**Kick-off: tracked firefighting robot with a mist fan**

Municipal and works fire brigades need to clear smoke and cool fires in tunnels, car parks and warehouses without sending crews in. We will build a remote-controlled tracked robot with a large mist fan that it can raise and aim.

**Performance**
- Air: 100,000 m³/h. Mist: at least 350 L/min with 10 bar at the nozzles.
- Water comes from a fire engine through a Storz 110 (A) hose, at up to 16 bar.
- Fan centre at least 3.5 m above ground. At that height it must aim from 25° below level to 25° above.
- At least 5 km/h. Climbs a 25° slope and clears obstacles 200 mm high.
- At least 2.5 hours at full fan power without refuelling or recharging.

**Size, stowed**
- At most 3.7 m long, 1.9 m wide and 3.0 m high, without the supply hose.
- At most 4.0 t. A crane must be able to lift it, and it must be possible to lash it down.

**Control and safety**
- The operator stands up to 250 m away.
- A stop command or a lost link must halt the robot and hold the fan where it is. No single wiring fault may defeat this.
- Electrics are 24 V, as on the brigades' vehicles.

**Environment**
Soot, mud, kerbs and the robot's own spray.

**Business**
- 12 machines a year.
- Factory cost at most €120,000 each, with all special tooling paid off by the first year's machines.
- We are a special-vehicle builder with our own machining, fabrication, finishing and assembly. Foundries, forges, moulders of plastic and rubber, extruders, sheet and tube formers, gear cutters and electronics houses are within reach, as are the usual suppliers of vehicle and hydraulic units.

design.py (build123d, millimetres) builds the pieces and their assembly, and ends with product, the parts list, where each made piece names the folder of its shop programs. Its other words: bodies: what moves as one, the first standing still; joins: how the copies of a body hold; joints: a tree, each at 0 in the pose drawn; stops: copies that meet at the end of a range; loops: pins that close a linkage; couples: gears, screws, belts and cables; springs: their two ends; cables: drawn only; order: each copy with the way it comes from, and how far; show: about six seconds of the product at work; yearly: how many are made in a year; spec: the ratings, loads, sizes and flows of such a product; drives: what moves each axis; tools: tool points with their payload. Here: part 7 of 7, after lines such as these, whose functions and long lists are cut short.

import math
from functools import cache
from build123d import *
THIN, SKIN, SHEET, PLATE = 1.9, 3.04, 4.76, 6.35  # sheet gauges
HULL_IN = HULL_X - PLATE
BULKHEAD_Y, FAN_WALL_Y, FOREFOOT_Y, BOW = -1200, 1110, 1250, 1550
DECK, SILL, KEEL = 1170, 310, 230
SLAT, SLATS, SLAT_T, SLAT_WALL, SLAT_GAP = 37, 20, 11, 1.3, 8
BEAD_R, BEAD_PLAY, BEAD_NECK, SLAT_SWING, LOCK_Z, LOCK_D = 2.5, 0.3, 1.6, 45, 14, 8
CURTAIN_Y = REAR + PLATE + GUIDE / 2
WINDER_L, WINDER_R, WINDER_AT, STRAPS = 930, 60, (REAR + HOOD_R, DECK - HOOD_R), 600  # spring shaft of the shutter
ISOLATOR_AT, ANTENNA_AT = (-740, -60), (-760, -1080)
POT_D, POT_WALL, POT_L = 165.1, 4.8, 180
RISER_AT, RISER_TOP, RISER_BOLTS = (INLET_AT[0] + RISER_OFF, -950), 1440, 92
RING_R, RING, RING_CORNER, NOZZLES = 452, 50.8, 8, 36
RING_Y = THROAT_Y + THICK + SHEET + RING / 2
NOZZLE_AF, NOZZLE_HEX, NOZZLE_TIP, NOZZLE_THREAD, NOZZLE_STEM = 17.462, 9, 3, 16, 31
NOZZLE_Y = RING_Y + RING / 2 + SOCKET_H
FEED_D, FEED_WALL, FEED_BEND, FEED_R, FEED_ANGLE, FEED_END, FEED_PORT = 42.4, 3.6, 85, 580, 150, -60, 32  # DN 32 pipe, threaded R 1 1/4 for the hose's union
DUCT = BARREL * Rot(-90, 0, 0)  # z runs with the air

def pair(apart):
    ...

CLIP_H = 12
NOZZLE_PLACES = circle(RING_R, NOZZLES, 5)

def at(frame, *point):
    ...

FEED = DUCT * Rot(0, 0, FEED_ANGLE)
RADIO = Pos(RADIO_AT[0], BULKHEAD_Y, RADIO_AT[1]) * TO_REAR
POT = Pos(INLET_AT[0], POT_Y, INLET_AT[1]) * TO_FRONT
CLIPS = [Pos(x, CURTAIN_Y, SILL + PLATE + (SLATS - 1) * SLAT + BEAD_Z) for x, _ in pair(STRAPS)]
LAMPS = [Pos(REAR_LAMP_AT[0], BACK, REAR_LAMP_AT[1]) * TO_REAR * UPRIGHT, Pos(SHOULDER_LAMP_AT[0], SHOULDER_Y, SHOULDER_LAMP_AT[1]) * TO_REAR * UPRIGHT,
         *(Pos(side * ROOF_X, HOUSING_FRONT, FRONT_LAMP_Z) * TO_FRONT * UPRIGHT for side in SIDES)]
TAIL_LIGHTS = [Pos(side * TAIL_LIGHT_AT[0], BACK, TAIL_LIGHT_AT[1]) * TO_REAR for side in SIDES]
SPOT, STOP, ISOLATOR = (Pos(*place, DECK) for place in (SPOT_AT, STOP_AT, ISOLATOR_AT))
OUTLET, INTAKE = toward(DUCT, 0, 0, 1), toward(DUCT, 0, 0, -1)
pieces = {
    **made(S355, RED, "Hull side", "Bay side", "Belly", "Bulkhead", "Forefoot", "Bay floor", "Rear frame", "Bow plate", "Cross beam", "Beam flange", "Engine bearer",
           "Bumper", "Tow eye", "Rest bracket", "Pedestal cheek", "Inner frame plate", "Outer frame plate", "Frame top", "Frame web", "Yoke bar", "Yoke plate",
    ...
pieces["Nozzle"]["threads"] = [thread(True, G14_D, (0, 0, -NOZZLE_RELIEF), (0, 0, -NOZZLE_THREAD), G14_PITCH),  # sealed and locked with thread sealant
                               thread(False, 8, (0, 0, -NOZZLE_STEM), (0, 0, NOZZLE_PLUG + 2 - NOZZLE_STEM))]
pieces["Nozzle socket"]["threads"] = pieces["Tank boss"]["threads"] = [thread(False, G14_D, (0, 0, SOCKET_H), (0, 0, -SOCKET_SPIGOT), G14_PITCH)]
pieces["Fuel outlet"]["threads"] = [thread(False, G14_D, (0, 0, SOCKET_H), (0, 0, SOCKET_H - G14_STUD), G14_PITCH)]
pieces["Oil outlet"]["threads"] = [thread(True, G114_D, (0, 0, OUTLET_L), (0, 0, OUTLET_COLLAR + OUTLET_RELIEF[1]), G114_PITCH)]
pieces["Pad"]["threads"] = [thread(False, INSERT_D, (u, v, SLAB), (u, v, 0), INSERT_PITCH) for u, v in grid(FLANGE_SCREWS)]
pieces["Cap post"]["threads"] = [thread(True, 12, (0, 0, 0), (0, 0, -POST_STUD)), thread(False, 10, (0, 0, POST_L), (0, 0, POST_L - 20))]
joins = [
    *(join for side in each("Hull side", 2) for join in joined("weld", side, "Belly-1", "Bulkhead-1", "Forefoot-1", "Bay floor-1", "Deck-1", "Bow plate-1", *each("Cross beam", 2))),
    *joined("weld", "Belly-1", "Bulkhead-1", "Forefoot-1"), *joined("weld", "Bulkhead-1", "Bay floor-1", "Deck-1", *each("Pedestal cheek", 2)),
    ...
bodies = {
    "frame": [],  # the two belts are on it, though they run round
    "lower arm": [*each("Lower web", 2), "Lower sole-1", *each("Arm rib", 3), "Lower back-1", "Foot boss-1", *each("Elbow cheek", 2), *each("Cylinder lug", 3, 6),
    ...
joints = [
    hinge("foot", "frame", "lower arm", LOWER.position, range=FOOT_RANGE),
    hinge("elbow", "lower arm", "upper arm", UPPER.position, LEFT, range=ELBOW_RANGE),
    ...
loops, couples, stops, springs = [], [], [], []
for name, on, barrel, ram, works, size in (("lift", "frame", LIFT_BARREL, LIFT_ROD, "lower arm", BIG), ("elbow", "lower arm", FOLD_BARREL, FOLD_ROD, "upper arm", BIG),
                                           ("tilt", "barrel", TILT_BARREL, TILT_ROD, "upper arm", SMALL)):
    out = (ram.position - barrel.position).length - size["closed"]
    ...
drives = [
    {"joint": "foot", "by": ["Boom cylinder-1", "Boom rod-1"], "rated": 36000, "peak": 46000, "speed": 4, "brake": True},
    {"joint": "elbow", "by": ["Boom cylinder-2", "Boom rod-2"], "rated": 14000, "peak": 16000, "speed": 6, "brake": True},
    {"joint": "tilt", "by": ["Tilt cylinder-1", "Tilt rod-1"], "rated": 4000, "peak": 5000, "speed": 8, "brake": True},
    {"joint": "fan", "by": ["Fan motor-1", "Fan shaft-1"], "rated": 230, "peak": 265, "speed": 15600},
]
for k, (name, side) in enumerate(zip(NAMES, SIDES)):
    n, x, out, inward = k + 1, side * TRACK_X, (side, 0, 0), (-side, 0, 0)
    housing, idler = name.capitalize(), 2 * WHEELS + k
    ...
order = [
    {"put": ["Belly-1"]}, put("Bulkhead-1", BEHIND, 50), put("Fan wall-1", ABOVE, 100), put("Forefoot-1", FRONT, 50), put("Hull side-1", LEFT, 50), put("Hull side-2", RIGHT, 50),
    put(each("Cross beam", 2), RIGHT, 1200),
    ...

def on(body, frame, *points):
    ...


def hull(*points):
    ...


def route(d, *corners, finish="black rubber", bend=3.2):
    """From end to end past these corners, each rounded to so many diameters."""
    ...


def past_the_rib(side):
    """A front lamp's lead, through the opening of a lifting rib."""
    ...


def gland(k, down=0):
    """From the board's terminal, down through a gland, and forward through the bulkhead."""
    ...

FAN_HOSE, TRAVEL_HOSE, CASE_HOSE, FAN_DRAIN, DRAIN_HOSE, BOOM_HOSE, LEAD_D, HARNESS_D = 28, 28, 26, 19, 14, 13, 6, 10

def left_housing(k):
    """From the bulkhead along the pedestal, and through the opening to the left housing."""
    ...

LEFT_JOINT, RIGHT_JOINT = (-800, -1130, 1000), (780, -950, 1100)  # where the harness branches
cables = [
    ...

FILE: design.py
    route(5, *on("frame", RADIO, (35, -105, 35), (35, -280, 35)), *hull((0, BULKHEAD_Y - 50, 480), (0, BULKHEAD_Y + 40, 480), (-60, -1100, 440)), *left_housing(2),
          *hull((-700, -600, 1050), (*ANTENNA_AT, 1050), (*ANTENNA_AT, DECK - 12))),
    route(HARNESS_D, *gland(7), *hull((380, -900, 500), (420, -600, 560), (420, -440, 900), (780, -420, 1100), RIGHT_JOINT)),
    *(route(LEAD_D, *hull(RIGHT_JOINT, (RIGHT_JOINT[0], RIGHT_JOINT[1] - 30, RIGHT_JOINT[2])), *ends) for ends in (
        on("frame", SPOT, (0, 0, -70), (0, 0, 0)), on("frame", TAIL_LIGHTS[1], (0, 0, -60), (0, 0, 0)),
        [*hull((780, -1240, 1070)), *on("frame", LAMPS[0], (0, 0, -50), (0, 0, 0))],
        [*hull((825, -1000, 1140), (825, -280, 1140)), *past_the_rib(1), *hull((825, -60, 1140), (825, 850, 1140)), *on("frame", LAMPS[3], (0, 0, -120), (0, 0, 0))])),
    route(8, *gland(8), *hull((400, -960, 520), (485, -620, 640), (470, -420, 860), (720, -440, 1070)), *on("frame", STOP, (0, 0, -100), (0, 0, 0)), finish="yellow rubber"),
    # the shutter's straps and pull cord
    *(route(2, *hull(*((x, WINDER_AT[0] - run, WINDER_AT[1] + WINDER_R + 1) for run in (0, 31))), *on("frame", clip, (0, 0, CLIP_H + 12), (0, 0, CLIP_H)), bend=8)
      for clip, (x, _) in zip(CLIPS, pair(STRAPS))),
    route(6, *hull(*((250, CURTAIN_Y + SLAT_T / 2 + run, SILL + PLATE + LOCK_Z) for run in (0, 50)), (400, CURTAIN_Y + 60, 600), (HULL_IN, CURTAIN_Y + 60, 700))),
]
product = {
    "name": "Tracked fire-fighting robot with a mist fan on a lifting boom",
    "yearly": 12,
    "pieces": pieces, "bodies": bodies, "joins": joins, "joints": joints, "stops": stops, "loops": loops, "couples": couples, "springs": springs, "drives": drives,
    "tools": [{"on": "Nozzle ring-1", "at": at(DUCT, 0, 0, RING_Y), "payload_kg": 200}],  # no load, but the 2 kN reaction of air and spray
    "cables": cables, "order": order,
    "show": [
        {"move": {"left track": 360, "right track": 360, "elbow": -14, "fan": 720}, "seconds": 1.5},
        {"move": {"elbow": 0, "fan": 1080}, "seconds": 0.5},
        {"move": {"foot": 40, "elbow": 48, "tilt": 20, "fan": 2160}, "seconds": 1.5},
        {"move": {"left track": 540, "right track": 180, "tilt": 58, "fan": 3600}, "seconds": 1.2},
        {"move": {"foot": 0, "elbow": 0, "tilt": 0, "fan": 5040}, "seconds": 1.8},
    ],
    "spec": {
        "grams": 3400000,
        "volts": 24,
        "loads": [{"on": "Nozzle ring-1", "newtons": 2000, "way": INTAKE, "at": at(DUCT, RING_R, 0, RING_Y)}, {"in": "Nozzle ring-1", "bar": 16}, {"in": "Strainer pot-1", "bar": 16}],
        "flows": [{"of": "water", "bar": 16, "in": at(POT, 0, 0, POT_L - 10), "out": [*RISER_AT, RISER_TOP - 20], "bore": 50},
                  {"of": "water", "bar": 16, "in": at(FEED, FEED_R, 0, FEED_END + 10), "out": at(DUCT, *NOZZLE_PLACES[0], NOZZLE_Y + NOZZLE_HEX + NOZZLE_TIP - 1), "bore": 2.5}],
    },
}
